**Hand-over after the visit to the water utility's drainage department**

They survey small sewers for defects before relining and buy by open tender. They need a tethered camera crawler that drives up a drain and sends back live pictures. Expect 200 a year, counting the other utilities on the framework.

**Where it works**
- Straight drains, 150 to 300 mm clear bore, wet, with fats and detergents. Silt on the invert reaches 12 mm.
- From 200 mm bore up they want extra light. Anything changed between pipe sizes must be changed at the manhole without opening the body.
- It is lowered level on a rope; any one lifting point must take 100 N. It then steers itself into the pipe from a flat chamber floor.
- At most 7 kg, and 500 mm from its front to where the cable can bend freely.

**What it must do**
- A fixed view ahead and a view behind.
- 25 m/min on the level, and 150 m reach.
- Climb 20° with 20 m of cable out.
- Stop by itself if the data link drops.
- Come back by its cable after any fault: 300 N pull.
- IP68 at 5 m of water. Sealed bodies are proved at 1 bar pressure difference. The operator must be warned of a leak.
- Their own fitters replace treads, seals, bearings and camera with hand tools.

**What they keep**
- Reel with 150 m of cable: 6.5 mm diameter, 60 g/m, aramid strength members, two 1.5 mm² supply cores, two signal pairs, bare end.
- Surface unit: 48 V DC. The crawler may draw 100 W.

**Our side**
We are a small maker of sewer equipment with our own machining, sheet work, welding, printing and assembly. Outside firms do castings, mouldings, gear cutting, heat treatment, coating, springs, circuit boards and cable work.

## Design

## What the drain and the cable demand

- **Hauling on the level:** 150 m × 0.06 kg/m × 9.81 × 0.3 (assumed friction) = 26 N.
- **20° ramp at 7 kg:** 23 N for the crawler and 7 N for 20 m of cable, so about 31 N.
- **Turning on the chamber floor:** with axles 90 mm apart and a narrow track, the crawler turns only if its wheels can slip. The drive must be able to spin all three on a side: 3 × 11.4 N × 0.6 × 42.5 mm = 0.9 N m with 85 mm wheels. This case sizes the drive.
- **Speed:** 25 m/min needs 94 rpm.
- **Supply:** the cable has 3.5 ohm there and back. Drawing 100 W takes 2.6 A and leaves 39 V.

## Getting six wheels into a 150 mm bore

| Choice | Alternative | Why it loses |
|---|---|---|
| Six wheels | Tracks | The wall rises at 41° under the tread; a flat belt would run on its edge |
| | Four wheels, 180 mm apart | 95 mm between tyres, where a chamber lip meets the belly; six leave 5 mm |
| 85 mm wheels | 65 mm | Everything drops 10 mm; the tow shackle clears a 300 mm pipe's invert by 8 mm at best, and silt reaches 12 |
| Two motors lengthwise | Motors crosswise | Gearhead, motor and encoder are 92 mm long; the hull is 70 mm wide |
| Boards above motors | Boards behind motors | Adds about 100 mm and breaks the 500 mm limit |
| Removable floodlight | Fixed floodlight | It stands 152 mm high and needs a bore of about 168 mm |

The tyre touches the wall at its tread edge, 49 mm from the middle plane. Beyond that its shoulder slopes away, and the hub disc's bevelled rim clears a 150 mm bore by 1.4 mm.

## One gear train a side

Two gears meshing directly at 90 mm centres would each be 90 mm across, larger than the wheel. An idler between axles brings them down to 45 teeth of module 1 and keeps all wheels turning the same way. Five such gears make a side. With 1.5 N m going to one wheel, the tooth force is 1.5 / 0.0225 = 67 N. On a 4.5 mm face that is about 37 MPa in bending.

| At the wheels, per side | Needed | Given |
|---|---|---|
| Turning at 7 kg | 0.9 N m | 1.1 rated, 1.5 peak |
| Ramp | 0.66 N m | 1.1 rated |
| Speed | 94 rpm | 110 rpm |

Each 22 mm gearmotor gives 1.2 N m and drives the rear axle through a mitre pair. At the current limit the gearhead gives 1.6 N m and may bear 1.8 briefly. The mitre teeth then carry 1.6 / 0.0086 = 186 N, so each pinion has its own ball bearing in the motor bracket to relieve the gearhead.

Each axle runs in two 6802 bearings, one on either side of its gear. A wheel carrying 30 N at its tread edge puts about 63 N on the outer one, and about 136 N when it also scrubs sideways with a friction of 0.6. Idlers turn on bronze bushes; their 6 mm pins are held in both hull and side plate.

## Keeping water out and noticing when it gets in

Five metres of water is 0.49 bar. The hull is filled with dry gas at 0.7 bar over ambient, so a leak blows outward and a pressure sensor reports it. At each axle an X-ring holds the gas and a pressure lip seal faces the water, with grease between. Both go in from outside once the wheel is off.

The floodlight comes off at the manhole, so it can't share this gas, and the pressure sensor would miss a leak there. Two bare plated holes at the foot of its LED board therefore serve as a water probe, which the control board reads through a third contact. A groove in the housing behind them keeps them off the metal. On the level, water 0.8 mm deep joins them: about 5.5 mm² × 13.9 mm = 76 mm³, less than 0.1 ml. The third contact is the outermost and lies next to the lamp's return, so water that passes the O-ring under the housing shows too. Contacts left wet give the same warning, and must be wiped before the floodlight goes on. With the floodlight removed, its socket lies bare in the wet, so the control board then ignores the probe.

At the 1 bar proof the top cover sees 52 × 224 mm × 0.1 MPa = 1,165 N, or 83 N on each of 14 screws. The side plates load each of their twelve M3 screws with about 100 N at most.

## Camera and lights

The camera plugs into the front plate on a 20 mm neck with two O-rings. Two pins allow one angle only, and a knurled collar draws it home by hand. Six LEDs surround the lens. The floodlight has three more, and two screws from above hold it in blind threads. Its contacts meet a sealed socket, so the hull stays shut without it.

## Bringing it back on the cable

Dragging the crawler with locked wheels through a 150 mm pipe takes 0.6 × 69 N / cos 41° = 55 N and the cable 26 N, well under 300 N. The pull passes from a clamp on the jacket through a 1.5 mm wire and a shackle to a tow eye. The cable bows aside, so its plug carries none of it. The rear cover's lower screws see about 170 N each from the pull and 57 N from gas.

## Materials and processes at 200 a year

| Pieces | Material | Process |
|---|---|---|
| Hull, covers, front and side plates, motor bracket, board carrier, floodlight housing, tether clamp | Aluminium 6061-T6 | Milled from solid; bearing seats bored |
| Wheel hub and disc, camera barrel, face and holder, floodlight bezel | Aluminium 6061-T6 | Turned, all but the bezel then drilled; hub square broached |
| Axles, idlers | Stainless 420 | Turned, hobbed, hardened, ground |
| Idler bush | Phosphor bronze | Turned |
| Tyre | NBR rubber | Moulded, with no undercut along the axle |
| Spools, collar, lens bezel, plug tail | Stainless 303 | Turned |
| Tow eye | Stainless 304 | Laser cut, bent |
| Bend guard | Stainless 304 | Coiled |
| Boards | FR4 | Placed, reflowed |

Gearmotors, mitre gears, bearings, seals, windows, optic, camera modules and connectors are bought.

## Power, leads and heat

The power board makes 24 V for the drives and, separately, 12 V for picture and control. Both motors at their 1.5 A limit take 72 W, leaving 28 W for converter losses and the rest. No lead crosses a moving joint. The 12 V lead has nine-way plugs, which fit no eight-way driver socket.

The boards stand on a carrier that lifts out whole. Its four brass standoffs pass about 0.1 W/K each, so 8 W of loss warms it by some 20 K.

## Assembly and service

1. Press in the pins; push in axles and idlers from outside; fit side plates, then seals.
2. Slide the motor group rearward into mesh until it stops on a dowel.
3. Lower the carrier; fit rear cover and front plate; plug in the leads.
4. Close the top, fit floodlight and camera, fill with gas and immerse.
5. Fit wheels and tether.

Tyres come off after seven screws. Bearings need the side plate off.

## Check against the brief

| Target | Verdict |
|---|---|
| 150 to 300 mm bore | Met; floodlight off below about 170 mm |
| Extra light from 200 mm, changed at the manhole | Met; two screws |
| 12 mm silt | Met for the body, whose belly is 22 mm above the invert of a 300 mm pipe. In a 300 mm pipe the shackle, at the bottom of its play, clears the invert by 13 mm while the tow wire is taut; with a slack wire it can droop into the silt |
| 500 mm | Met; 436 mm including the bend guard. The clamp trails on flexible cable |
| 7 kg | About 6 kg, estimated; to be weighed |
| Lifting point 100 N | Met; about 80 MPa bending in one M5 screw with the load at the outer end of the spool's waist, and even class 50 stainless yields at 210. The yoke to hang it level isn't in the model yet, and needs the centre of mass worked out |
| 25 m/min | 110 rpm gives 29 m/min up to the rated torque. Hauling 150 m of cable takes 0.55 of that 1.1 N m a side; not shown until seal drag is known |
| Steering on the floor | Torque is enough before seal drag; to be tested |
| 150 m reach, 20° ramp | 52 N rated pull is enough before seal drag. Grip at 6 kg needs friction of 0.43 and 0.47 in a 300 mm pipe; to be tested wet, with fats and detergents. If it slips, ballast to 7 kg brings these to 0.36 and 0.45; beyond that the tread must change |
| Views ahead and behind | Met, one at a time; the cable and its plug stand in the lower part of the rear view |
| Stop on link loss | Provided in the drivers; to be tested |
| 300 N pull | Metal parts met: 300 N × 9.5 mm / 24 mm³ = 119 MPa in the tow eye, which yields at about 205; clamp's grip on the jacket to be tested |
| IP68 at 5 m, 1 bar proof | To be tested on every unit |
| Leak warning | Sensed on board; hull and camera share their gas and its pressure sensor, and the floodlight has a water probe that less than 0.1 ml reaches on the level. Whether the utility's surface unit can show the warning is still to be asked |
| 48 V, 100 W | About 90 W at the motors' limit, estimated; to be measured |
| Service with hand tools | Met for treads, seals and camera. The bearings sit 0.5 mm from the axle's gear, which must get recesses for a puller's claws. Removing the camera, an axle's seals or a side plate lets the gas out, so fitters need a dry-gas supply |
| 200 a year | Only the tyre needs a mould; machine hours per crawler are still to be worked out |

Weak spots still open:
- 1.4 mm at the hub disc leaves little for an oval 150 mm pipe; the utility must say how oval theirs are.
- There is no slip clutch, so the gearheads rely on the current limit. The torque when the cable jerks a wheel round must be worked out.
- The motor bracket has webs of only 1 mm beside its bearings; their stress needs a sum.
- Drag of the six pairs of axle seals is still to be measured. The ramp leaves 0.44 N m a side for it; above that, seals or gearmotors must change.

design.py (build123d, millimetres) builds the pieces and their assembly, and ends with product, the parts list, where each made piece names the folder of its shop programs. Its other words: bodies: what moves as one, the first standing still; joins: how the copies of a body hold; joints: a tree, each at 0 in the pose drawn; couples: gears, screws, belts and cables; rolls: how it runs on the floor; cables: drawn only; order: each copy with the way it comes from, and how far; show: about six seconds of the product at work; along: threaded on before the wire is fixed; in_place: wound, tied or threaded where it sits; yearly: how many are made in a year; spec: the ratings, loads, sizes and flows of such a product; drives: what moves each axis; tools: tool points with their payload. Part 1 of 3:

FILE: design.py
"""Six-wheel pipe inspection crawler: x across (its left is +x), y rearward from the front axle, z up."""

import math
from functools import cache

from build123d import *


# ---- Running gear. Sizes across are measured from the crawler's middle plane.
WHEEL_D = 85
AXLE_Z = WHEEL_D / 2
MODULE, TEETH, BACKLASH = 1, 45, 0.08  # five equal spur gears a side
GEAR_PITCH = MODULE * TEETH
AXLE_YS = [2 * GEAR_PITCH * k for k in range(3)]
IDLER_YS = [y + GEAR_PITCH for y in AXLE_YS[:2]]
MID_Y, DRIVE_Y = AXLE_YS[1:]
SIDES = (1, -1)

# ---- Threads, fits and seals
PITCH = {2: 0.4, 2.5: 0.45, 3: 0.5, 4: 0.7, 5: 0.8}
CLEAR = {2: 2.4, 2.5: 2.9, 3: 3.4, 4: 4.5, 5: 5.5}
FINE = 1  # pitch of all fine threads
RELIEF_W, RELIEF_DEEP = 1.6, 0.7  # thread reliefs
M3_TAP, M3_COUNTERBORE, M3_COUNTERSINK = 7, 6, 6.72
LEAD = 0.4  # lead-in chamfers
PLAY = 0.05  # of a spigot in its bore
CORD, GROOVE_W, GROOVE_DEEP, RADIAL_DEEP = 1.5, 2, 1.15, 1.2  # O-ring grooves to ISO 3601-2
SEAL_OFFSET = 2.5  # from an opening to the middle of its groove
DOWEL_D, DOWEL_L, DOWEL_PRESS = 3, 8, 0.02

# ---- Hull
HULL_W, HULL_BOTTOM, HULL_TOP, HULL_BROW = 70, 14, 90, 4.5
HULL_X = HULL_W / 2
HULL_L = 248
HULL_FRONT, HULL_REAR = MID_Y - HULL_L / 2, MID_Y + HULL_L / 2
CHANNEL_W, CHANNEL_DEEP = 61, 4.5
BAY_W, BAY_FRONT, BAY_REAR, BAY_FLOOR, BAY_R = 47, -15, 204, 28, 9  # room for motors and boards
ROOM_R, ROOM_WAIST, ROOM_X, ROOM_SEAL = 24, 8, 29.5, 2.2  # gear rooms
HATCH_W, HATCH_H, HATCH_Z, HATCH_R = 40, 46, 53, 8  # rear opening
BEARING_BORE, BEARING_D, BEARING_W, BEARING_RING, LIP_D = 15, 24, 5, 17.9, 22  # ball bearing 6802; the mitre wheel passes through the lip behind it
PIN_D, PIN_L, PIN_TAPER, PIN_SEAT = 6, 12, 1, 1.8  # idler pins DIN 6325, which also dowel the side plates
PIN_DEEP, PIN_VENT = 5, 3  # they stop on the floor of their holes, and are driven out through the vent
BEARING_SEAT = BEARING_D + 0.01  # H7: the bearings are tight on their axle, and slide out with it
PIN_HOLE, PIN_SLIP = PIN_D - 0.03, PIN_D + 0.05  # pressed into the hull, free in the side plate
SPOOL_Z, SPOOL_D, SPOOL_WAIST, SPOOL_L, SPOOL_TAP = 82, 9, 7.5, 6.5, 6.5

# ---- Side plates
PLATE_T, PLATE_L, PLATE_CORNER = 3, 246, 8
PLATE_H = 2 * (AXLE_Z - HULL_BOTTOM)
PLATE_X = HULL_X + PLATE_T
PLATE_TAP = 6
PLATE_SCREWS = [((k - 2.5) * GEAR_PITCH, s * GEAR_PITCH / 2) for k in range(6) for s in SIDES]
BOSS_D, BOSS_X, BOSS_RELIEF = 29, 49.5, 0.3  # bearing and seal bosses inside the wheels
SEAL_D, SEAL_W, TRACK_D, TRACK_LEAD, TRACK_CONE = 22, 6, 12, 10.2, 1.6  # seat, track and lead-in to DIN 3760 for a seal 12 x 22 x 6
X_RING_CORD, X_RING_D, X_RING_W = 1.78, 15.1, 2.2  # groove for an X-ring AS568-014, closed by the seal's back
SEAL_X, BOSS_HOLE = BOSS_X - SEAL_W, TRACK_D + 0.3

# ---- Top cover
COVER_FRONT, COVER_TOP, COVER_BEVEL, COVER_NOSE, COVER_CORNER = -28, 104, 7.5, 8.5, 3
COVER_LIP, COVER_CEILING, COVER_SCREW_Z, PILLAR_W, PILLAR_FILLET = 2, 98, 94, 11, 4.2  # two pillars inside take the floodlight's blind threads
COVER_SCREWS = [(0, COVER_FRONT + 6), (0, HULL_REAR - 4), *[(s * (HULL_X - 4), MID_Y + 40 * (k - 2.5)) for s in SIDES for k in range(6)]]

# ---- Front plate and camera. Sizes along the camera are measured ahead of the front axle.
FRONT_T, FRONT_TOP, FRONT_BROW, FRONT_CHIN, FRONT_EDGE, FRONT_SINK = 12, 72, 3, 9.5, 4, 6
FRONT_Y = HULL_FRONT - FRONT_T
FRONT_SCREWS = [(s * 27, z) for s in SIDES for z in (29.5, 65)]
CAMERA_Z, CAMERA_D, CAMERA_FRONT, CAMERA_EDGE = 57, 66, 100, 3.5
SPIGOT_D, SPIGOT_END, SPIGOT_GROOVE = 28, 20, 28
NECK_D, NECK_END, NECK_SEAT, NECK_BORE, NECK_GROOVES = 20, 25, 37, 11, (28.5, 32.5)
KEY_D, KEY_L, KEY_R, KEY_OUT, KEY_ANGLES = 2, 5, 8.2, 2, (90, 210)  # two pins clock the camera one way only
CONTACT_M, CONTACT_L, CONTACT_FLAT, SOCKET_L = 12, 8, 4.9, NECK_END - SPIGOT_END  # contact inserts of camera and floodlight
CONTACT_WAYS = {"Camera": 6, "Floodlight": 3}
CONTACT_FREE, CONTACT_STROKE = 2, 0.8  # free length of the spring pins, and how far the socket's nose presses them in
VENT_D, VENT_R, VENT_ANGLE, VENT_W, VENT_DEEP = 1.5, 8.9, 330, 2, 1.5  # hole and slot through which the camera shares the hull's gas
SNAP_WIRE, SNAP_AT = 2, 38.3  # round wire snap ring DIN 7993 A20
COLLAR_M, COLLAR_D, COLLAR_GRIP, COLLAR_FRONT = 24, 65, 47, 54
COLLAR_FLOAT, COLLAR_HOLE = 7, 3.2  # it slides forward clear of its thread, so that the keys go home first
BARREL_BACK = COLLAR_FRONT + COLLAR_FLOAT
BARREL_STEP_D, BARREL_STEP, BARREL_FLOOR, BARREL_FRONT, BARREL_GROOVE, BARREL_END, BARREL_BORE = 54, 64, 65, 77, 79, 83, 49
FACE_BORE, FACE_BACK, FACE_CIRCLE, FACE_TAP, FACE_DOWEL_ANGLE = 55, 93, 60, 8, 90  # pilot, screws and dowel of the face
DRIER_SIZE, DRIER_AT = (10, 18, 3), (-13.5, 4)
EYE_FOOT, EYE_TOP, EYE_H = 33.5, 29, 2.5  # raised ring round the lens
BEZEL_M, BEZEL_MOUTH, LENS_HOLE, BEZEL_L = 26, 25, 16.5, 4.5
EYE_FRONT = CAMERA_FRONT + EYE_H
GLASS_D, GLASS_T, GLASS_RING = 23, 2, 18.5
GLASS_SEAT = EYE_FRONT - BEZEL_L - GLASS_T
PORTS, PORT_CIRCLE, PORT_D, PORT_DEEP, PORT_HOLE, PORT_GLASS = 6, 45.5, 8.5, 3, 7, 2
DIMPLE_D, DIMPLE_DEEP, DIMPLE_ANGLE = 3, 2, 260  # a hook in it draws the face off
MOAT_IN, MOAT_DEEP = 38, 3  # clears the parts on the LED ring and the tails of its header
RING_D, RING_HOLE = 54, 22
HOLDER_D, HOLDER_L, HOLDER_CIRCLE, MODULE_HOLES, MODULE_W, M2_TAP = 38, 14.5, 33, 21, 26, 4.5

# ---- Floodlight
LAMP_Z, LAMP_W, LAMP_TOP, LAMP_R, LAMP_EDGE = 130, 48.5, 151, 17, 2.5
LAMP_FRONT, LAMP_REAR, LAMP_SUNK = 4, 44, 1
LAMP_Y, LAMP_BASE = (LAMP_FRONT + LAMP_REAR) / 2, COVER_TOP - LAMP_SUNK
FLUTE_R, FLUTE_DEEP, FLUTE_ZS = 5, 0.6, (111, 119, 127)
LAMP_M, LAMP_NOSE, LAMP_BORE, LAMP_FLOOR, LAMP_WAY = 41, 3, 34, -9.4, 8  # ahead of the front axle
OPTIC_GAP = 0.4  # the window seats on the housing's nose, clear of the optic
RIM_D, RIM_LIP, RIM_ROUND, PANE_D, PANE_T = 44, 2, 1.5, 39, 3
LAMP_RING = 18  # O-ring round the contacts under the housing
LAMP_SCREW_X, LAMP_SCREW_Z, LAMP_TAP, M4_COUNTERBORE = 17, 135, 9.5, 8  # two screws from above; the hull stays shut without the floodlight
LAMP_SCREWS = [(s * LAMP_SCREW_X, LAMP_Y) for s in SIDES]
EMITTER_R, EMITTER_ANGLE, CUP_D, CUP_HOLE, LAMP_SCREW_R = 7.7, 12, 17, 7.5, 12.5
LAMP_SCREW_ANGLES = (EMITTER_ANGLE + 60, EMITTER_ANGLE + 180)
PROBE_D, PROBE_R, PROBE_ANGLES = 0.8, 15.9, (266, 274)  # two bare plated holes at the foot of the LED board are the water probe
SUMP_IN, SUMP_DEEP = 29, 1.5  # groove behind them, which keeps them off the metal

# ---- Wheels
TYRE_IN, TYRE_OUT, TREAD_W, SHOULDER_D = 41, 55, 8, 71
LUGS, LUG_DEEP, LUG_GAP = 20, 2.5, 6.5
DRUM_D, FLANGE_D, FLANGE_T, TYRE_SQUEEZE = 60, 67, 2.5, 0.5
TYRE_STRETCH, RIBS, RIB_D = 1.4, 6, 6  # the tyre is stretched on, and driven by ribs in flutes of the drum
TYRE_BORE, TYRE_RECESS = DRUM_D - TYRE_STRETCH, FLANGE_D - TYRE_STRETCH
HUB_IN, HUB_OUT = TYRE_IN - 1, TYRE_OUT - TYRE_SQUEEZE
HUB_RECESS, HUB_SEAT, HUB_PILOT, HUB_PILOT_L, SQUARE, SQUARE_PILOT = BOSS_D + 1, BOSS_X + 1, 20, 2, 7, 7.2
DISC_D, DISC_RIM, DISC_DOME_D, DISC_DOME, DISC_TOP, DISC_FLAT = 68, 55.5, 61, 58, 60, 14  # the bevelled rim clears the wall of a 150 mm pipe
DISC_SCREWS, DISC_CIRCLE, DISC_SEAT, DISC_COUNTERBORE, DISC_TAP = 6, 50, 56.5, 5, 7

# ---- Drive train
GEAR_W, GEAR_GAP, END_FLOAT, SHOULDER = 4.5, 0.5, 0.05, 17.5
GEAR_IN = ROOM_X + GEAR_GAP
GEAR_OUT = GEAR_IN + GEAR_W
JOURNAL, AXLE_END, AXLE_TAP = BEARING_BORE + 0.01, 56, 7.5
BUSH_D, BUSH_FLANGE, BUSH_FLANGE_T = 10, 13, 1
MOTOR_D, MOTOR_X, GEARHEAD_L, MOTOR_L, ENCODER_L = 22, 11.5, 35, 47, 10
MOTOR_SHAFT, MOTOR_FLAT, MOTOR_SHAFT_L, MOTOR_BOSS, MOTOR_CIRCLE = 6, 5.5, 16, 12, 17
BEVEL_TEETH, BEVEL_FACE, BEVEL_BACK, BEVEL_NOSE, PINION_SEAT = 20, 4, 11.5, 6.5, 12  # from the cone's apex
PINION_BORE, PINION_D, PINION_W, PINION_RING, PINION_LIP = 10, 22, 6, 13.8, 19.5  # ball bearing 6900 on the pinion's hub
STUB_D, STUB_FLATS, STUB_END, CLIP_D, CLIP_T = 8, 6.5, 15.5, 6, 0.7  # the drive axle's inner end, with a groove for DIN 6799 6
CLIP_X = MOTOR_X + BEVEL_NOSE - CLIP_T
MOTOR_Y = DRIVE_Y - 24
BRACKET_T, BRACKET_TOP, MOTOR_WALL, MOTOR_COUNTERBORE = DRIVE_Y - PINION_SEAT - MOTOR_Y, 56, 3, 4.8
FOOT_W, FOOT_T, FOOT_RIB, FOOT_REAR, SCALLOP_D = 30, 3, 8, 188, PINION_D + 0.8
FOOT_Y, FOOT_SCREW_X, FORK_Y, FORK_W, FORK_DEEP, FLOOR_TAP = 178, 8, 184, DOWEL_D + PLAY, 3.5, 6.5
RETAINER_Z, RETAINER_D, RETAINER_T = 51, 9, 0.8  # washer ISO 7093 M3, which holds both pinion bearings in

# ---- Boards and their carrier
BOARD_T, BOARD_W, BOARD_HOLE, BOARD_HOLE_X, BOARD_R = 1.6, 44, 2.7, 18.5, 2
CONTROL_Y, CONTROL_L, POWER_Y, POWER_L, DRIVER_YS, DRIVER_L = 29, 64, 164, 60, (88, 118), 28
CONTROL_HOLES, POWER_HOLES = [[(a * BOARD_HOLE_X, b * (length / 2 - 4)) for a in SIDES for b in SIDES] for length in (CONTROL_L, POWER_L)]
DRIVER_HOLES = [(s * BOARD_HOLE_X, 0) for s in SIDES]
BOARD_POSTS = [(x, at + y) for at, holes in ((CONTROL_Y, CONTROL_HOLES), *[(d, DRIVER_HOLES) for d in DRIVER_YS], (POWER_Y, POWER_HOLES)) for x, y in holes]
STANDOFF_L, STANDOFFS = 30, [(s * 16, y) for y in (-7.5, 198) for s in SIDES]  # clear of the boards, so that the carrier lifts out with them
CARRIER_GAP, CARRIER_T, POST_D, POST_H = 1, 4, 6, 3
NOTCH_W, NOTCH_L, NOTCH_R = 23, 16, 3.5  # the front and rear leads rise through these
PAD_W, PAD_L, PAD_SQUEEZE, PAD_YS = 30, 12, 0.5, (*DRIVER_YS, POWER_Y + 1)  # lead the heat of bridges and converter into the carrier
NOTCH_YS = (CONTROL_Y - CONTROL_L / 2 - 1 - NOTCH_L / 2, POWER_Y + POWER_L / 2 + NOTCH_L / 2)
CARRIER_Z = BAY_FLOOR + STANDOFF_L
BOARD_Z = CARRIER_Z + CARRIER_T + POST_H
MOTOR_PLUG_Y = MOTOR_Y - GEARHEAD_L - MOTOR_L - ENCODER_L / 2
SLOT_L, SLOT_W = 32, 9  # the motor leads rise through it
HEADERS = {"XH": (2.5, 4.9, 5.75, 0.525, 9.8), "PH": (2, 3.9, 4.5, 0.55, 8)}  # JST series: pitch, ends, width, offset from the pins, height with the plug
SOCKETS = {  # series, ways, x, y, angle on the board
    "power": {"J1": ("XH", 6, 0, 13, 0), "J2": ("XH", 2, -17, -17.5, 0), "J3": ("XH", 2, 17, -17.5, 0), "J4": ("PH", 9, 1, -25, 0)},
    "driver": {"J1": ("XH", 6, 6, 9.5, 0), "J2": ("XH", 2, -9.5, 9.5, 0), "J3": ("PH", 8, 7, -9.5, 0)},
    "control": {"J1": ("PH", 9, 1, 28, 0), "J2": ("PH", 8, 17.5, 14, 90), "J3": ("PH", 8, -17.5, 14, 270), "J4": ("PH", 6, 0, -16, 0), "J5": ("PH", 3, 17.5, -5, 90), "J6": ("PH", 4, -17.5, -5, 270)},
}
RING_PLUG_ANGLE, RING_PLUG_R = 270, 23  # on the back of the LED ring

# ---- Rear cover and tether
REAR_T, REAR_WALL, REAR_EDGE, REAR_SINK = 20, 8, 2, 6
REAR_Y = HULL_REAR + REAR_T
REAR_SCREWS = [(s * 29, z) for s in SIDES for z in (26, 80)]
TETHER_Z, TETHER_D, TETHER_M = 44, 6.5, 20
REAR_CAMERA_AT, REAR_CAMERA_M, VALVE_AT, VALVE_M = (-9, 65), 14, (10, 65), 8
TOW_T, TOW_W, TOW_H, TOW_Z, TOW_SCREW_X, TOW_TAP, TONGUE_W, TOW_REACH, TOW_EYE = 3, 38, 10, 25, 13, 9.5, 16, 16, 8
TAIL_M, TAIL_D, TAIL_START, TAIL_CONE, TAIL_END, TAIL_TIP, TAIL_TAP, TAIL_ROOM, TAIL_HOLE = 16, 24, 21, 38, 51, 14, 10, 17, 7.2  # behind the rear cover
POUR_D, POUR_AT, POUR_ANGLES = 3, 35, (60, 120)  # resin goes in by one hole until it stands in the other
GUARD_D, GUARD_WIRE, GUARD_L, GUARD_SEAT = 10, 1.4, 56, 8
SHACKLE_D, SHACKLE_W, SHACKLE_L, SHACKLE_EYE = 4, 8, 16, 9  # pin and bow, inside width and length, eyes
CLAMP_Y, CLAMP_L, CLAMP_W, CLAMP_T, CLAMP_EDGE, CLAMP_GAP = 466, 48, 22, 8, 2.5, 0.25
CLAMP_Z, CLAMP_BORE = CLAMP_T + CLAMP_GAP, TETHER_D - 0.7  # it lies on the floor; closed on the tow wire, it squeezes the jacket
CLAMP_SCREW_X, CLAMP_SCREW_YS, CLAMP_SINK, WIRE_D, WIRE_X = 6.5, (-14, 0, 14), 3.5, 1.5, 9.5
BULGES, BULGE_PITCH, BULGE_D, BULGE_DEEP, MOUTH_D, MOUTH_ANGLE = 5, 7, 8, 3.4, 8.6, 60  # hollows that the jacket swells into, and bell mouths
FERRULE_D, FERRULE_L = 4, 6

DOWN = (Align.CENTER, Align.CENTER, Align.MAX)
UP = (Align.CENTER, Align.CENTER, Align.MIN)
AHEAD = Plane.XZ  # its normal points forward
ASTERN = Plane(origin=(0, 0, 0), x_dir=(-1, 0, 0), z_dir=(0, 1, 0))


def on_side(side, y=MID_Y, z=AXLE_Z):
    """Frame whose z points outward on that side, with y up."""
    return Location(Plane(origin=(0, y, z), x_dir=(0, side, 0), z_dir=(side, 0, 0)))


def polar(radius, angle):
    return radius * math.cos(math.radians(angle)), radius * math.sin(math.radians(angle))


def broken(corners):
    """The corners (u, v) of an outline; one written (u, v, c) is chamfered by c."""
    points = []
    for k, (u, v, *size) in enumerate(corners):
        for other in (corners[k - 1], corners[(k + 1) % len(corners)]) if size else ():
            share = size[0] / math.hypot(other[0] - u, other[1] - v)
            points.append((u + (other[0] - u) * share, v + (other[1] - v) * share))
        points += [] if size else [(u, v)]
    return points


def section(corners, plane=Plane.XZ):
    with BuildSketch(plane) as sketch:
        with BuildLine():
            Polyline(*broken(corners), close=True)
        make_face()
    return sketch.sketch


def drilled(d, depth):
    Cylinder(d / 2, depth, align=DOWN, mode=Mode.SUBTRACT)


def core_depth(m, depth):
    return depth + 1.6 * PITCH[m]


def tapped(m, depth):
    drilled(m, depth)
    drilled(m - PITCH[m], core_depth(m, depth))


def lead_in(d, size=LEAD):
    Cone(d / 2 - 0.1, d / 2 + size, size + 0.1, align=DOWN, mode=Mode.SUBTRACT)


def groove(outline, middle=SEAL_OFFSET):
    """Plan of the O-ring groove round an opening."""
    with BuildSketch() as sketch:
        add(outline(middle + GROOVE_W / 2))
        add(outline(middle - GROOVE_W / 2), mode=Mode.SUBTRACT)
    return sketch.sketch


def outer_groove(radius, start):
    """Corners of an O-ring groove in a spigot, in rising z."""
    root = radius + PLAY / 2 - RADIAL_DEEP
    return [(radius, start), (root, start), (root, start + GROOVE_W), (radius, start + GROOVE_W)]


@cache
def bay(grow=0):
    with BuildSketch() as sketch:
        with Locations((0, (BAY_FRONT + BAY_REAR) / 2)):
            RectangleRounded(BAY_W + 2 * grow, BAY_REAR - BAY_FRONT + 2 * grow, BAY_R + grow)
    return sketch.sketch


@cache
def hatch(grow=0):
    with BuildSketch() as sketch:
        with Locations((0, HATCH_Z)):
            RectangleRounded(HATCH_W + 2 * grow, HATCH_H + 2 * grow, HATCH_R + grow)
    return sketch.sketch


@cache
def gear_room(grow=0):
    with BuildSketch() as sketch:
        with GridLocations(GEAR_PITCH, 0, 5, 1):
            Circle(ROOM_R + grow, mode=Mode.ADD)
        fillet([v for v in sketch.vertices() if abs(v.Y) > 1], ROOM_WAIST - grow)
    return sketch.sketch


@cache
def disc(d):
    """The outlines of a round opening."""
    return lambda grow=0: Circle(d / 2 + grow, mode=Mode.PRIVATE)


def hull_section(top):
    """Corners of the body's section, with the channel along the belly."""
    half = [(CHANNEL_W / 2 - CHANNEL_DEEP, HULL_BOTTOM + CHANNEL_DEEP), (CHANNEL_W / 2, HULL_BOTTOM), (HULL_X, HULL_BOTTOM), (HULL_X, top)]
    return half + [(-x, z) for x, z in reversed(half)]


def make_hull():
    with BuildPart() as hull:
        extrude(section(hull_section(HULL_TOP), AHEAD.offset(-HULL_FRONT)), HULL_L, dir=(0, 1, 0))
        chamfer(hull.edges().filter_by(Axis.X).group_by(Axis.Z)[-1].sort_by(Axis.Y)[0], HULL_BROW)
        extrude(Plane.XY.offset(HULL_TOP) * bay(), BAY_FLOOR - HULL_TOP, mode=Mode.SUBTRACT)
        chamfer(hull.faces().sort_by(Axis.Z)[-1].inner_wires()[0].edges(), LEAD)
        extrude(Plane.XY.offset(HULL_TOP) * groove(bay), -GROOVE_DEEP, mode=Mode.SUBTRACT)
        with Locations([(x, y, HULL_TOP) for x, y in COVER_SCREWS]):
            tapped(3, M3_TAP)
        with Locations([(x, y, BAY_FLOOR) for x, y in STANDOFFS + [(s * FOOT_SCREW_X, FOOT_Y) for s in SIDES]]):
            tapped(3, FLOOR_TAP)
        with Locations((0, FORK_Y, BAY_FLOOR)):
            drilled(DOWEL_D - DOWEL_PRESS, DOWEL_L - FOOT_T)
            drilled(DOWEL_D - 0.2, DOWEL_L - FOOT_T + 1)
        for side in SIDES:
            flank = on_side(side) * Pos(0, 0, HULL_X)
            extrude(flank * gear_room(), ROOM_X - HULL_X, mode=Mode.SUBTRACT)
            extrude(flank * groove(gear_room, ROOM_SEAL), -GROOVE_DEEP, mode=Mode.SUBTRACT)
            with Locations([flank * Pos(u, v) for u, v in PLATE_SCREWS]):
                tapped(3, PLATE_TAP)
            with Locations([on_side(side, y) * Pos(0, 0, ROOM_X) for y in AXLE_YS]):
                drilled(BEARING_SEAT, BEARING_W)
                drilled(LIP_D, ROOM_X - BAY_W / 2 + 2)
                lead_in(BEARING_D)
            with Locations([on_side(side, y) * Pos(0, 0, ROOM_X) for y in IDLER_YS]):
                drilled(PIN_HOLE, PIN_DEEP - PIN_TAPER / 2)
                drilled(PIN_D - 0.2, PIN_DEEP)
                drilled(PIN_VENT, ROOM_X - BAY_W / 2)
                lead_in(PIN_D)
            with Locations([on_side(side, y, SPOOL_Z) * Pos(0, 0, HULL_X) for y in IDLER_YS]):
                tapped(5, SPOOL_TAP)
        with Locations(AHEAD.offset(-HULL_FRONT)):
            with Locations((0, CAMERA_Z)):
                drilled(SPIGOT_D, BAY_FRONT - HULL_FRONT + 1)
                lead_in(SPIGOT_D, 2 * LEAD)
            with Locations(FRONT_SCREWS):
                tapped(3, M3_TAP)
        stern = ASTERN.offset(HULL_REAR)
        extrude(stern * hatch(), BAY_REAR - BAY_R - HULL_REAR, mode=Mode.SUBTRACT)
        extrude(stern * groove(hatch), -GROOVE_DEEP, mode=Mode.SUBTRACT)
        with Locations([stern.location * Pos(x, z) for x, z in REAR_SCREWS]):
            tapped(3, M3_TAP)
    return hull.part


PLATE_CORNERS = [(a * PLATE_L / 2, b * PLATE_H / 2, PLATE_CORNER) for a, b in ((1, 1), (-1, 1), (-1, -1), (1, -1))]


def make_side_plate():
    axles = [(y - MID_Y, 0) for y in AXLE_YS]
    with BuildPart() as plate:
        extrude(section(PLATE_CORNERS, Plane.XY.offset(HULL_X)), PLATE_T)
        with BuildSketch(Plane.XY.offset(PLATE_X)):
            with Locations(axles):
                Circle(BOSS_D / 2)
        extrude(amount=BOSS_X - PLATE_X)
        chamfer(plate.edges().group_by(Axis.Z)[-1], 2 * LEAD)
        with Locations([Pos(u, v, HULL_X) * Rot(180, 0, 0) for u, v in axles]):
            drilled(BEARING_SEAT, BEARING_W)
            drilled(LIP_D, BEARING_W + BOSS_RELIEF)
            drilled(BOSS_HOLE, BOSS_X - HULL_X)
            lead_in(BEARING_D)
        with Locations([(u, v, BOSS_X) for u, v in axles]):
            drilled(SEAL_D, SEAL_W)
            lead_in(SEAL_D, 2 * LEAD)
        with Locations([(u, v, SEAL_X) for u, v in axles]):
            drilled(X_RING_D, X_RING_W)
            lead_in(X_RING_D, 0.3)
        with Locations([Pos(y - MID_Y, 0, HULL_X) * Rot(180, 0, 0) for y in IDLER_YS]):
            drilled(PIN_SLIP, PIN_SEAT)
            lead_in(PIN_SLIP, 0.3)
        with Locations([(u, v, PLATE_X) for u, v in PLATE_SCREWS]):
            drilled(CLEAR[3], PLATE_T)
            lead_in(CLEAR[3], (M3_COUNTERSINK - CLEAR[3]) / 2)
    return plate.part


COVER_CORNERS = [(x, y, COVER_CORNER) for x, y in ((HULL_X, COVER_FRONT), (HULL_X, HULL_REAR), (-HULL_X, HULL_REAR), (-HULL_X, COVER_FRONT))]


@cache
def lamp_seat():
    with BuildSketch() as sketch:
        with Locations((0, LAMP_Y)):
            RectangleRounded(LAMP_W + 4 * PLAY, LAMP_REAR - LAMP_FRONT + 4 * PLAY, LAMP_EDGE + 0.5)
    return sketch.sketch


@cache
def cover_room():
    with BuildSketch() as sketch:
        add(bay(-COVER_LIP))
        with Locations([(s * HULL_X, LAMP_Y) for s in SIDES]):
            SlotCenterToCenter(2 * (HULL_X - LAMP_SCREW_X), PILLAR_W, mode=Mode.SUBTRACT)
        fillet([v for v in sketch.vertices() if abs(v.Y - LAMP_Y) < PILLAR_W and abs(v.X) > LAMP_SCREW_X + 1], PILLAR_FILLET)
    return sketch.sketch


def make_top_cover():
    with BuildPart() as cover:
        extrude(section(COVER_CORNERS, Plane.XY.offset(HULL_TOP)), COVER_TOP - HULL_TOP)
        extrude(section([(HULL_X, HULL_TOP), (HULL_X, COVER_TOP, COVER_BEVEL), (-HULL_X, COVER_TOP, COVER_BEVEL), (-HULL_X, HULL_TOP)]), 2 * HULL_L, both=True, mode=Mode.INTERSECT)
        extrude(section([(HULL_REAR, HULL_TOP), (HULL_REAR, COVER_TOP, COVER_BEVEL), (COVER_FRONT, COVER_TOP, COVER_NOSE), (COVER_FRONT, HULL_TOP)], Plane.YZ), HULL_W, both=True, mode=Mode.INTERSECT)
        extrude(Plane.XY.offset(HULL_TOP) * bay(-2 * PLAY), -COVER_LIP)
        extrude(Plane.XY.offset(COVER_CEILING) * cover_room(), HULL_TOP - COVER_LIP - COVER_CEILING, mode=Mode.SUBTRACT)
        extrude(Plane.XY.offset(COVER_TOP) * lamp_seat(), -LAMP_SUNK, mode=Mode.SUBTRACT)
        with Locations([(x, y, COVER_TOP) for x, y in COVER_SCREWS]):
            drilled(M3_COUNTERBORE, COVER_TOP - COVER_SCREW_Z)
            drilled(CLEAR[3], COVER_TOP - HULL_TOP)
        with Locations([(x, y, LAMP_BASE) for x, y in LAMP_SCREWS]):
            tapped(4, LAMP_TAP)
        with Locations((0, LAMP_Y, LAMP_BASE)):
            drilled(CONTACT_M, LAMP_BASE - COVER_CEILING)
    return cover.part


FRONT_PROFILE = [(HULL_FRONT, FRONT_TOP), (FRONT_Y, FRONT_TOP, FRONT_BROW), (FRONT_Y, HULL_BOTTOM, FRONT_CHIN), (HULL_FRONT, HULL_BOTTOM)]
KEY_SPOTS = [polar(KEY_R, angle) for angle in KEY_ANGLES]
VENT_SPOT = polar(VENT_R, VENT_ANGLE)
COLLAR_TAP = -FRONT_Y - NECK_SEAT - 1.6 * FINE


def make_front_plate():
    with BuildPart() as plate:
        extrude(section(FRONT_PROFILE, Plane.YZ), HULL_X, both=True)
        flanks = [e for e in plate.edges() if abs(e.center().X) > HULL_X - 1]
        chamfer([e for e in flanks if e.center().Y < HULL_FRONT - 2 and HULL_BOTTOM < e.center().Z < FRONT_TOP - FRONT_BROW], FRONT_EDGE)
        extrude(section(hull_section(FRONT_TOP)), HULL_L, mode=Mode.INTERSECT)
        radius = (SPIGOT_D - PLAY) / 2
        spigot = section([(0, SPIGOT_END), (radius, SPIGOT_END, 2 * LEAD), *outer_groove(radius, SPIGOT_GROOVE), (radius, -HULL_FRONT), (0, -HULL_FRONT)])
        revolve(Pos(0, 0, CAMERA_Z) * AHEAD.location * spigot, Axis((0, 0, CAMERA_Z), (0, 1, 0)))
        with Locations(AHEAD.offset(-FRONT_Y)):
            with Locations((0, CAMERA_Z)):
                drilled(COLLAR_M, COLLAR_TAP)
                drilled(COLLAR_M - FINE, -FRONT_Y - NECK_SEAT)
                drilled(NECK_D, -FRONT_Y - NECK_END)
                drilled(CONTACT_M, -FRONT_Y - SPIGOT_END)
            with Locations((0, CAMERA_Z, FRONT_Y + NECK_SEAT)):
                lead_in(NECK_D, 2 * LEAD)
            with Locations([(x, CAMERA_Z + z, FRONT_Y + NECK_END) for x, z in KEY_SPOTS]):
                drilled(KEY_D - DOWEL_PRESS, KEY_L - KEY_OUT)
            with Locations((VENT_SPOT[0], CAMERA_Z + VENT_SPOT[1], FRONT_Y + NECK_END)):
                drilled(VENT_D, NECK_END - SPIGOT_END)
            with Locations(FRONT_SCREWS):
                drilled(M3_COUNTERBORE, FRONT_SINK)
                drilled(CLEAR[3], FRONT_T)
    return plate.part


REAR_PORTS = [((0, TETHER_Z), TETHER_M), (REAR_CAMERA_AT, REAR_CAMERA_M), (VALVE_AT, VALVE_M)]


def make_rear_cover():
    outside = AHEAD.offset(-REAR_Y)
    with BuildPart() as cover:
        with Locations((0, HULL_REAR + REAR_T / 2, (HULL_BOTTOM + HULL_TOP) / 2)):
            Box(HULL_W, REAR_T, HULL_TOP - HULL_BOTTOM)
        chamfer(cover.edges().group_by(Axis.Y)[-1].sort_by(Axis.Z)[1:], REAR_EDGE)
        extrude(section(hull_section(HULL_TOP), outside), REAR_T, dir=(0, -1, 0), mode=Mode.INTERSECT)
        extrude(ASTERN.offset(HULL_REAR) * hatch(-2 * PLAY), -COVER_LIP)
        extrude(ASTERN.offset(REAR_Y - REAR_WALL) * hatch(-COVER_LIP), -REAR_T, mode=Mode.SUBTRACT)
        for (x, z), m in REAR_PORTS:
            with Locations(Pos(x, REAR_Y, z) * ASTERN.location):
                drilled(m, REAR_WALL)
        with Locations([Pos(x, REAR_Y, z) * ASTERN.location for x, z in REAR_SCREWS]):
            drilled(M3_COUNTERBORE, REAR_SINK)
            drilled(CLEAR[3], REAR_T)
        with Locations([Pos(s * TOW_SCREW_X, REAR_Y, TOW_Z) * ASTERN.location for s in SIDES]):
            tapped(4, TOW_TAP)
    return cover.part


SPOOL_OUTSIDE = [(SPOOL_D / 2, 0, 0.3), (SPOOL_D / 2, 1.5), (SPOOL_WAIST / 2, 1.5), (SPOOL_WAIST / 2, SPOOL_L - 1.5), (SPOOL_D / 2, SPOOL_L - 1.5), (SPOOL_D / 2, SPOOL_L, 0.3)]


def make_lifting_spool():
    """The lowering yoke hooks into its waist."""
    with BuildPart() as spool:
        revolve(section([(CLEAR[5] / 2, 0), *SPOOL_OUTSIDE, (CLEAR[5] / 2, SPOOL_L)]), Axis.Z)
    return spool.part


# ---- Drive train
GEAR_R = MODULE * (TEETH + 2) / 2


def half_tooth(radius, teeth, backlash):
    """Half the angle, in degrees, of a 20 degree involute tooth at that radius."""
    pitch_r = MODULE * teeth / 2
    involute = lambda r: math.tan(a := math.acos(min(1, pitch_r * math.cos(math.radians(20)) / r))) - a
    return math.degrees((math.pi * MODULE / 2 - backlash) / (2 * pitch_r) + involute(pitch_r) - involute(radius))


@cache
def tooth_gaps():
    radii = [GEAR_R - 2.25 * MODULE, GEAR_R - 1.3 * MODULE, GEAR_R + 0.1]
    flanks = [[polar(r, 180 / TEETH + s * (180 / TEETH - half_tooth(r, TEETH, BACKLASH))) for r in radii] for s in SIDES]
    with BuildSketch() as gap:
        with BuildLine():
            for flank in flanks:
                ThreePointArc(*flank)
            for end in (0, -1):
                Line(flanks[0][end], flanks[1][end])
        make_face()
    with BuildSketch() as gaps:
        with PolarLocations(0, TEETH):
            add(gap.sketch)
    return gaps.sketch


AXLE_OUTER = [(GEAR_R, GEAR_OUT, 0.2), (SHOULDER / 2, GEAR_OUT), (SHOULDER / 2, HULL_X - END_FLOAT), (JOURNAL / 2, HULL_X - END_FLOAT), (JOURNAL / 2, HULL_X + BEARING_W, LEAD),
              (TRACK_D / 2, HULL_X + BEARING_W), (TRACK_D / 2, HUB_SEAT - TRACK_CONE), (TRACK_LEAD / 2, HUB_SEAT), (TRACK_LEAD / 2, AXLE_END, 1.2)]
AXLE_INNER = [(JOURNAL / 2, ROOM_X + END_FLOAT), (SHOULDER / 2, ROOM_X + END_FLOAT), (SHOULDER / 2, GEAR_IN), (GEAR_R, GEAR_IN, 0.2)]
PLAIN_END = [(0, ROOM_X - BEARING_W), (JOURNAL / 2, ROOM_X - BEARING_W, LEAD)]
STUB_R = (STUB_D - 0.02) / 2
STUB = [(0, STUB_END), (STUB_R, STUB_END, LEAD), (STUB_R, MOTOR_X + BEVEL_BACK), (JOURNAL / 2, MOTOR_X + BEVEL_BACK, 0.3)]


def geared_axle(inner_end):
    """Stub axle with its gear cut on it, and a square that drives the wheel. The bearing passes clear over the seal track, and the seals over the square onto a cone."""
    with BuildPart() as axle:
        revolve(section([*inner_end, *AXLE_INNER, *AXLE_OUTER, (0, AXLE_END)]), Axis.Z)
        extrude(Plane.XY.offset(GEAR_IN) * tooth_gaps(), GEAR_W, mode=Mode.SUBTRACT)
        with BuildSketch(Plane.XY.offset(HUB_SEAT)):
            Circle(JOURNAL)
            Rectangle(SQUARE - PLAY, SQUARE - PLAY, mode=Mode.SUBTRACT)
        extrude(amount=AXLE_END - HUB_SEAT, mode=Mode.SUBTRACT)
        with Locations((0, 0, AXLE_END)):
            tapped(5, AXLE_TAP)
    return axle.part


def make_axle():
    return geared_axle(PLAIN_END)


def make_drive_axle():
    with BuildPart() as axle:
        add(geared_axle(STUB))
        revolve(section([(CLIP_D / 2, CLIP_X - 0.05), (STUB_D, CLIP_X - 0.05), (STUB_D, CLIP_X + CLIP_T), (CLIP_D / 2, CLIP_X + CLIP_T)]), Axis.Z, mode=Mode.SUBTRACT)
        with Locations([(0, s * (STUB_FLATS - PLAY + STUB_D) / 2, MOTOR_X + BEVEL_BACK) for s in SIDES]):
            Box(STUB_D, STUB_D, BEVEL_BACK, align=DOWN, mode=Mode.SUBTRACT)
    return axle.part


BUSH_IN, BUSH_OUT, BUSH_BORE = ROOM_X + END_FLOAT, HULL_X - END_FLOAT, PIN_D + 0.1  # pressing closes the bore by 0.02
BUSH_STOP = BUSH_OUT - BUSH_FLANGE_T
IDLER_SECTION = [(BUSH_D / 2, GEAR_IN, LEAD), (GEAR_R, GEAR_IN, 0.2), (GEAR_R, GEAR_OUT, 0.2), (BUSH_FLANGE / 2 + 0.3, GEAR_OUT), (BUSH_FLANGE / 2 + 0.3, BUSH_STOP), (BUSH_D / 2, BUSH_STOP, LEAD)]


def make_idler():
    with BuildPart() as idler:
        revolve(section(IDLER_SECTION), Axis.Z)
        extrude(Plane.XY.offset(GEAR_IN) * tooth_gaps(), GEAR_W, mode=Mode.SUBTRACT)
    return idler.part


BUSH_OUTSIDE = [(BUSH_D / 2 + 0.015, BUSH_IN, 0.3), (BUSH_D / 2 + 0.015, BUSH_STOP), (BUSH_FLANGE / 2, BUSH_STOP), (BUSH_FLANGE / 2, BUSH_OUT, 0.2)]


def make_idler_bush():
    """Pressed into the idler as far as its flange; both ends then stand proud and take the end thrust."""
    with BuildPart() as bush:
        revolve(section([(BUSH_BORE / 2, BUSH_IN), *BUSH_OUTSIDE, (BUSH_BORE / 2, BUSH_OUT)]), Axis.Z)
    return bush.part


MOTOR_HOLES = [polar(MOTOR_CIRCLE / 2, 45 + 90 * k) for k in range(4)]


def make_motor_bracket():
    """Each pinion's bearing seat is bored in line with its gearhead's pilot. The bracket slides rearward into mesh until the fork in its foot stops on the dowel."""
    back = MOTOR_Y + BRACKET_T
    with BuildPart() as bracket:
        with Locations((0, MOTOR_Y + BRACKET_T / 2, BAY_FLOOR)):
            Box(BAY_W - 2 * PLAY, BRACKET_T, BRACKET_TOP - BAY_FLOOR, align=UP)
        chamfer(bracket.edges().filter_by(Axis.Y), 1)
        with Locations((0, (back + FOOT_REAR) / 2, BAY_FLOOR)):
            Box(FOOT_W, FOOT_REAR - back, FOOT_RIB, align=UP)
        with Locations([Pos(s * MOTOR_X, back, AXLE_Z) * ASTERN.location for s in SIDES]):
            Cylinder(SCALLOP_D / 2, FOOT_REAR - back, align=UP, mode=Mode.SUBTRACT)
            drilled(PINION_D + 0.01, PINION_W)
            lead_in(PINION_D, 0.3)
            drilled(PINION_LIP, BRACKET_T - MOTOR_WALL)
            with Locations(MOTOR_HOLES):
                drilled(MOTOR_COUNTERBORE, BRACKET_T - MOTOR_WALL)
                drilled(CLEAR[2.5], BRACKET_T)
        with Locations([Pos(s * MOTOR_X, MOTOR_Y, AXLE_Z) * AHEAD.location for s in SIDES]):
            drilled(MOTOR_BOSS, MOTOR_WALL)
            lead_in(MOTOR_BOSS, 0.3)
        with Locations(Pos(0, back, RETAINER_Z) * ASTERN.location):
            tapped(3, M3_TAP)
        with Locations([(s * FOOT_SCREW_X, FOOT_Y, BAY_FLOOR + FOOT_RIB) for s in SIDES]):
            drilled(M3_COUNTERBORE, FOOT_RIB - FOOT_T)
            drilled(CLEAR[3], FOOT_RIB)
        with Locations((0, FORK_Y, BAY_FLOOR + FORK_DEEP)):
            drilled(FORK_W, FORK_DEEP)
            Box(FORK_W, FOOT_REAR - FORK_Y, FORK_DEEP, align=(Align.CENTER, Align.MIN, Align.MAX), mode=Mode.SUBTRACT)
    return bracket.part


# ---- Wheels
HUB_OUTSIDE = [(FLANGE_D / 2, HUB_IN, 0.5), (FLANGE_D / 2, HUB_IN + FLANGE_T), (DRUM_D / 2, HUB_IN + FLANGE_T), (DRUM_D / 2, HUB_OUT, 1), ((HUB_PILOT - PLAY) / 2, HUB_OUT), ((HUB_PILOT - PLAY) / 2, HUB_OUT + HUB_PILOT_L - 0.1, LEAD)]
HUB_INSIDE = [(SQUARE_PILOT / 2, HUB_SEAT, 0.3), (HUB_RECESS / 2, HUB_SEAT), (HUB_RECESS / 2, HUB_IN, 1)]
RIB_SPOTS = [polar(DRUM_D / 2, 360 / RIBS * (k + 0.5)) for k in range(RIBS)]


def make_wheel_hub():
    """It seats on the shoulder round the axle's square. The recess, packed with grease, makes a labyrinth with the seal boss."""
    end = HUB_OUTSIDE[-1][1]
    with BuildPart() as hub:
        revolve(section([*HUB_OUTSIDE, (SQUARE_PILOT / 2, end), *HUB_INSIDE]), Axis.Z)
        with Locations((0, 0, end)):
            Box(SQUARE, SQUARE, end - HUB_SEAT, align=DOWN, mode=Mode.SUBTRACT)
        with Locations((0, 0, HUB_OUT)):
            with PolarLocations(DISC_CIRCLE / 2, DISC_SCREWS):
                tapped(2.5, DISC_TAP)
            with Locations(RIB_SPOTS):
                drilled(RIB_D, HUB_OUT - HUB_IN - FLANGE_T)
    return hub.part


DISC_OUTSIDE = [(DISC_D / 2, HUB_OUT, 0.3), (DISC_D / 2, DISC_RIM), (DISC_DOME_D / 2, DISC_DOME), (DISC_FLAT / 2, DISC_TOP)]
DISC_INSIDE = [(CLEAR[5] / 2, HUB_OUT + HUB_PILOT_L), (HUB_PILOT / 2, HUB_OUT + HUB_PILOT_L), (HUB_PILOT / 2, HUB_OUT, LEAD)]


def make_hub_disc():
    with BuildPart() as cap:
        revolve(section([*DISC_OUTSIDE, (CLEAR[5] / 2, DISC_TOP), *DISC_INSIDE]), Axis.Z)
        with Locations((0, 0, DISC_TOP)):
            with PolarLocations(DISC_CIRCLE / 2, DISC_SCREWS):
                drilled(DISC_COUNTERBORE, DISC_TOP - DISC_SEAT)
                drilled(CLEAR[2.5], DISC_TOP - HUB_OUT)
    return cap.part


def make_tyre():
    """Wider than its seat: the hub disc squeezes it against the hub's flange."""
    crown, seat = TYRE_IN + TREAD_W, HUB_IN + FLANGE_T
    with BuildPart() as tyre:
        revolve(section([(TYRE_RECESS / 2, TYRE_IN), (WHEEL_D / 2, TYRE_IN), (WHEEL_D / 2, crown), (SHOULDER_D / 2, TYRE_OUT), (TYRE_BORE / 2, TYRE_OUT), (TYRE_BORE / 2, seat), (TYRE_RECESS / 2, seat)]), Axis.Z)
        with Locations([(x, y, seat) for x, y in RIB_SPOTS]):
            Cylinder(RIB_D / 2, TYRE_OUT - seat, align=UP)
        root = WHEEL_D / 2 - LUG_DEEP
        gap = section([(root, TYRE_IN), (WHEEL_D, TYRE_IN), (WHEEL_D, TYRE_OUT), (DISC_D / 2, TYRE_OUT), (root, crown)])
        with PolarLocations(0, LUGS, 180 / LUGS):
            add(extrude(gap, LUG_GAP / 2, both=True, mode=Mode.PRIVATE), mode=Mode.SUBTRACT)
    return tyre.part


# ---- Camera
NECK_R = (NECK_D - PLAY) / 2
PILOT_R = (FACE_BORE - PLAY) / 2
BARREL_OUTSIDE = [(NECK_R, NECK_END, LEAD), (NECK_R, BARREL_BACK), (BARREL_STEP_D / 2, BARREL_BACK, 0.5), (BARREL_STEP_D / 2, BARREL_STEP), (CAMERA_D / 2, BARREL_STEP, 0.5)]
BARREL_PILOT = [(CAMERA_D / 2, BARREL_FRONT, 0.3), (PILOT_R, BARREL_FRONT), (PILOT_R, BARREL_END, LEAD)]
BARREL_INSIDE = [(BARREL_BORE / 2, BARREL_END, LEAD), (BARREL_BORE / 2, BARREL_FLOOR), (NECK_BORE / 2, BARREL_FLOOR)]
FACE_SCREWS = [polar(FACE_CIRCLE / 2, 45 + 90 * k) for k in range(4)]
FACE_DOWEL = polar(FACE_CIRCLE / 2, FACE_DOWEL_ANGLE)


def make_camera_barrel():
    """The face goes straight onto its pilot and dowel, and is drawn home by screws that lie outside the O-ring."""
    neck = [c for start in NECK_GROOVES for c in outer_groove(NECK_R, start)]
    pilot = [*BARREL_PILOT[:2], *outer_groove(PILOT_R, BARREL_GROOVE), BARREL_PILOT[2]]
    with BuildPart() as barrel:
        revolve(section([(NECK_BORE / 2, NECK_END), BARREL_OUTSIDE[0], *neck, *BARREL_OUTSIDE[1:], *pilot, *BARREL_INSIDE]), Axis.Z)
        with Locations((0, 0, SNAP_AT)):
            Torus(NECK_D / 2, SNAP_WIRE / 2, mode=Mode.SUBTRACT)
        with Locations(Pos(0, 0, NECK_END) * Rot(180, 0, 0)):
            drilled(CONTACT_M, CONTACT_L + CONTACT_FREE)
            with Locations([(x, -y) for x, y in KEY_SPOTS]):
                drilled(KEY_D + 0.1, KEY_OUT + 0.3)
        with Locations(Rot(0, 0, VENT_ANGLE) * Pos(NECK_R, 0, NECK_END)):
            Box(NECK_D, VENT_W, VENT_DEEP, align=UP, mode=Mode.SUBTRACT)
        with Locations((0, 0, BARREL_FRONT)):
            with Locations(FACE_SCREWS):
                drilled(CLEAR[2.5], BARREL_FRONT - BARREL_STEP)
            with Locations(FACE_DOWEL):
                drilled(KEY_D + 0.05, KEY_OUT + 0.3)
    return barrel.part


COLLAR_BACK = SNAP_AT + SNAP_WIRE / 2
COLLAR_OUTSIDE = [(COLLAR_M / 2, COLLAR_BACK, 0.7), (COLLAR_M / 2, COLLAR_GRIP - RELIEF_W), (COLLAR_M / 2 - RELIEF_DEEP, COLLAR_GRIP - RELIEF_W), (COLLAR_M / 2 - RELIEF_DEEP, COLLAR_GRIP),
                  (COLLAR_D / 2, COLLAR_GRIP, 0.5), (COLLAR_D / 2, COLLAR_FRONT, 0.5)]
COLLAR_BORE = NECK_D + 0.1


def make_camera_collar():
    """Knurled. Screwed in, it holds the snap ring and the neck home. Through its holes a key reaches the face's screws."""
    with BuildPart() as collar:
        revolve(section([(COLLAR_BORE / 2, COLLAR_BACK), *COLLAR_OUTSIDE, (COLLAR_BORE / 2, COLLAR_FRONT, LEAD)]), Axis.Z)
        with Locations([(s * FACE_CIRCLE / 2, 0, COLLAR_FRONT) for s in SIDES]):
            drilled(COLLAR_HOLE, COLLAR_FRONT - COLLAR_GRIP)
    return collar.part


FACE_OUTSIDE = [(CAMERA_D / 2, BARREL_FRONT, 0.3), (CAMERA_D / 2, CAMERA_FRONT, CAMERA_EDGE), (EYE_FOOT / 2, CAMERA_FRONT), (EYE_TOP / 2, EYE_FRONT)]
EYE_RELIEF = (GLASS_SEAT + 0.8, GLASS_SEAT + 0.8 + RELIEF_W)
FACE_EYE = [(BEZEL_M / 2, EYE_FRONT), (BEZEL_M / 2, EYE_RELIEF[1]), (BEZEL_M / 2 + 0.2, EYE_RELIEF[1]), (BEZEL_M / 2 + 0.2, EYE_RELIEF[0]), (GLASS_D / 2 + PLAY, EYE_RELIEF[0]), (GLASS_D / 2 + PLAY, GLASS_SEAT), (LENS_HOLE / 2, GLASS_SEAT)]
FACE_INSIDE = [(LENS_HOLE / 2, FACE_BACK), (FACE_BORE / 2, FACE_BACK), (FACE_BORE / 2, BARREL_FRONT, 0.6)]
PORT_SPOTS = [polar(PORT_CIRCLE / 2, 360 / PORTS * k) for k in range(PORTS)]
HOLDER_SPOTS = [polar(HOLDER_CIRCLE / 2, 90 * k) for k in range(4)]
MODULE_SPOTS = [(a * MODULE_HOLES / 2, b * MODULE_HOLES / 2) for a in SIDES for b in SIDES]


def make_camera_face():
    with BuildPart() as face:
        revolve(section([*FACE_OUTSIDE, *FACE_EYE, *FACE_INSIDE]), Axis.Z)
        extrude(Plane.XY.offset(GLASS_SEAT) * groove(disc(GLASS_RING), CORD / 2), -GROOVE_DEEP, mode=Mode.SUBTRACT)
        with BuildSketch(Plane.XY.offset(FACE_BACK)):
            Circle(FACE_BORE / 2)
            Circle(MOAT_IN / 2, mode=Mode.SUBTRACT)
        extrude(amount=MOAT_DEEP, mode=Mode.SUBTRACT)
        with Locations([(x, y, CAMERA_FRONT) for x, y in PORT_SPOTS]):
            drilled(PORT_D, PORT_DEEP)
            drilled(PORT_HOLE, CAMERA_FRONT - FACE_BACK - MOAT_DEEP)
        with Locations([Pos(x, y, FACE_BACK) * Rot(180, 0, 0) for x, y in HOLDER_SPOTS]):
            tapped(2, M2_TAP)
        with Locations([Pos(x, y, BARREL_FRONT) * Rot(180, 0, 0) for x, y in FACE_SCREWS]):
            tapped(2.5, FACE_TAP)
        with Locations(Pos(*FACE_DOWEL, BARREL_FRONT) * Rot(180, 0, 0)):
            drilled(KEY_D - DOWEL_PRESS, KEY_L - KEY_OUT)
        with Locations(Rot(0, 0, DIMPLE_ANGLE) * Pos(CAMERA_D / 2, 0, CAMERA_FRONT - CAMERA_EDGE) * Rot(0, 90, 0)):
            drilled(DIMPLE_D, DIMPLE_DEEP)
    return face.part


BEZEL_BACK = EYE_FRONT - BEZEL_L
BEZEL_INSIDE = [(BEZEL_MOUTH / 2 - 0.5, EYE_FRONT), (LENS_HOLE / 2, BEZEL_BACK + 0.8), (LENS_HOLE / 2, BEZEL_BACK)]


def make_lens_bezel():
    """Run in with a rubber cone while a press holds the window down on its O-ring."""
    with BuildPart() as bezel:
        revolve(section([(BEZEL_M / 2, BEZEL_BACK, 0.6), (BEZEL_M / 2, EYE_FRONT, 0.3), *BEZEL_INSIDE]), Axis.Z)
    return bezel.part


HOLDER_FRONT = FACE_BACK - BOARD_T
HOLDER_BACK = HOLDER_FRONT - HOLDER_L

def make_camera_holder():
    with BuildPart() as holder:
        with Locations((0, 0, HOLDER_FRONT)):
            Cylinder(HOLDER_D / 2, HOLDER_L, align=DOWN)
            chamfer(holder.edges().filter_by(GeomType.CIRCLE), LEAD)
            drilled(RING_HOLE, HOLDER_L)
            with Locations(HOLDER_SPOTS):
                drilled(CLEAR[2], HOLDER_L)
        with Locations([Pos(x, y, HOLDER_BACK) * Rot(180, 0, 0) for x, y in MODULE_SPOTS]):
            tapped(2, M2_TAP + 1)
    return holder.part


# ---- Floodlight
@cache
def lamp_outline(flutes=True):
    with BuildSketch() as sketch:
        with Locations((0, (LAMP_BASE + LAMP_TOP) / 2 - LAMP_Z)):
            Rectangle(LAMP_W, LAMP_TOP - LAMP_BASE)
        fillet(sketch.vertices().group_by(Axis.Y)[-1], LAMP_R)
        if flutes:
            with Locations([(s * (LAMP_W / 2 + FLUTE_R - FLUTE_DEEP), z - LAMP_Z) for s in SIDES for z in FLUTE_ZS]):
                Circle(FLUTE_R, mode=Mode.SUBTRACT)
    return sketch.sketch


LAMP_BLANK, LAMP_RELIEF = LAMP_M + 0.6, (0.4 - LAMP_FRONT, 0.4 + RELIEF_W - LAMP_FRONT)
LAMP_OUTSIDE = [(LAMP_BLANK / 2, -LAMP_FRONT), (LAMP_BLANK / 2, LAMP_RELIEF[0]), *[(LAMP_M / 2 - RELIEF_DEEP, z) for z in LAMP_RELIEF], (LAMP_M / 2, LAMP_RELIEF[1]), (LAMP_M / 2, LAMP_NOSE, 0.6)]
LAMP_INSIDE = [(LAMP_BORE / 2 + GROOVE_W, LAMP_NOSE), (LAMP_BORE / 2 + GROOVE_W, LAMP_NOSE - GROOVE_DEEP), (LAMP_BORE / 2, LAMP_NOSE - GROOVE_DEEP), (LAMP_BORE / 2, LAMP_FLOOR - SUMP_DEEP), (SUMP_IN / 2, LAMP_FLOOR - SUMP_DEEP), (SUMP_IN / 2, LAMP_FLOOR)]
GABLE_SLOPE = 30  # the front bevel runs out along this slope, clear of the threaded nose
LAMP_BOARD_SCREWS = [polar(LAMP_SCREW_R, angle) for angle in LAMP_SCREW_ANGLES]
LAMP_WAY_END = LAMP_Y + LAMP_WAY / 2 + 1


@cache
def lamp_gable():
    """The line that the front bevel follows."""
    centre, slope = (LAMP_W / 2 - LAMP_R, LAMP_TOP - LAMP_Z - LAMP_R), math.radians(GABLE_SLOPE)
    peak = centre[1] + LAMP_R / math.cos(slope) + centre[0] * math.tan(slope)
    eaves = peak - LAMP_W / 2 * math.tan(slope)
    with BuildSketch() as sketch:
        Polygon((-LAMP_W / 2, LAMP_BASE - LAMP_Z), (LAMP_W / 2, LAMP_BASE - LAMP_Z), (LAMP_W / 2, eaves), (0, peak), (-LAMP_W / 2, eaves), align=None)
        fillet(sketch.vertices().group_by(Axis.Y)[1], LAMP_R)
    return sketch.sketch


def make_floodlight_housing():
    base = Pos(0, LAMP_BASE - LAMP_Z, -LAMP_Y) * Rot(90, 0, 0)
    with BuildPart() as bevelled:
        extrude(Plane.XY.offset(-LAMP_REAR) * lamp_gable(), LAMP_REAR - LAMP_FRONT)
        chamfer(bevelled.edges().group_by(Axis.Z)[-1].sort_by(Axis.Y)[1:], LAMP_EDGE)
    with BuildPart() as housing:
        extrude(Plane.XY.offset(-LAMP_REAR) * lamp_outline(False), LAMP_REAR - LAMP_FRONT)
        chamfer(housing.edges().group_by(Axis.Z)[0].sort_by(Axis.Y)[1:], LAMP_EDGE)
        add(bevelled.part, mode=Mode.INTERSECT)
        extrude(Plane.XY.offset(-LAMP_REAR) * lamp_outline(), LAMP_REAR - LAMP_FRONT, mode=Mode.INTERSECT)
        revolve(section([(0, -LAMP_FRONT), *LAMP_OUTSIDE, (0, LAMP_NOSE)]), Axis.Z)
        revolve(section([(0, LAMP_NOSE), *LAMP_INSIDE, (0, LAMP_FLOOR)]), Axis.Z, mode=Mode.SUBTRACT)
        drilled(LAMP_WAY, LAMP_WAY_END)
        with Locations([(x, y, LAMP_FLOOR) for x, y in LAMP_BOARD_SCREWS]):
            tapped(2, M2_TAP + 1)
        extrude(base * groove(disc(LAMP_RING), CORD / 2), -GROOVE_DEEP, mode=Mode.SUBTRACT)
        with Locations(base):
            drilled(LAMP_WAY, LAMP_Z - LAMP_BASE + 1)
            drilled(CONTACT_M, CONTACT_L + CONTACT_FREE)
        with Locations([Pos(x, LAMP_TOP - LAMP_Z, -y) * Rot(-90, 0, 0) for x, y in LAMP_SCREWS]):
            drilled(M4_COUNTERBORE, LAMP_TOP - LAMP_SCREW_Z)
            drilled(CLEAR[4], LAMP_TOP - LAMP_BASE)
    return housing.part


RIM_BACK, RIM_SEAT = 0.5 - LAMP_FRONT, LAMP_NOSE + PANE_T
RIM_FRONT = RIM_SEAT + RIM_LIP
RIM_RELIEF = (LAMP_NOSE + 0.4, LAMP_NOSE + 0.4 + RELIEF_W)
RIM_INSIDE = [(LAMP_BORE / 2, RIM_FRONT, 0.3), (LAMP_BORE / 2, RIM_SEAT), (PANE_D / 2 + PLAY, RIM_SEAT), (PANE_D / 2 + PLAY, RIM_RELIEF[1]), (LAMP_M / 2 + 0.2, RIM_RELIEF[1]), (LAMP_M / 2 + 0.2, RIM_RELIEF[0]),
              (LAMP_M / 2, RIM_RELIEF[0]), (LAMP_M / 2, RIM_BACK)]


def make_floodlight_bezel():
    with BuildPart() as rim:
        revolve(section([(RIM_D / 2, RIM_BACK, 0.3), (RIM_D / 2, RIM_FRONT), *RIM_INSIDE]), Axis.Z)
        fillet(rim.edges().group_by(Axis.Z)[-1].sort_by(SortBy.RADIUS)[-1], RIM_ROUND)
    return rim.part


# ---- Boards
@cache
def carrier_notches():
    with BuildSketch() as sketch:
        with Locations([(0, y) for y in NOTCH_YS]):
            RectangleRounded(NOTCH_W, NOTCH_L, NOTCH_R)
    return sketch.sketch


@cache
def carrier_outline():
    with BuildSketch() as sketch:
        add(bay(-CARRIER_GAP))
        add(carrier_notches(), mode=Mode.SUBTRACT)
    return sketch.sketch


@cache
def carrier_slot():
    with BuildSketch() as sketch:
        with Locations((0, MOTOR_PLUG_Y)):
            SlotOverall(SLOT_L, SLOT_W)
    return sketch.sketch


def make_board_carrier():
    with BuildPart() as carrier:
        extrude(carrier_outline(), CARRIER_T)
        extrude(carrier_slot(), CARRIER_T, mode=Mode.SUBTRACT)
        with Locations([(x, y, CARRIER_T + POST_H) for x, y in BOARD_POSTS]):
            Cylinder(POST_D / 2, POST_H, align=DOWN)
            drilled(2.5, CARRIER_T + POST_H)
        with Locations([(x, y, CARRIER_T) for x, y in STANDOFFS]):
            drilled(CLEAR[3], CARRIER_T)
    return carrier.part


def oblong_board(length, holes):
    with BuildPart() as board:
        with BuildSketch():
            RectangleRounded(BOARD_W, length, BOARD_R)
            with Locations(holes):
                Circle(BOARD_HOLE / 2, mode=Mode.SUBTRACT)
        extrude(amount=BOARD_T)
    return board.part


def make_power_board():
    return oblong_board(POWER_L, POWER_HOLES)


def make_driver_board():
    return oblong_board(DRIVER_L, DRIVER_HOLES)


def make_control_board():
    return oblong_board(CONTROL_L, CONTROL_HOLES)
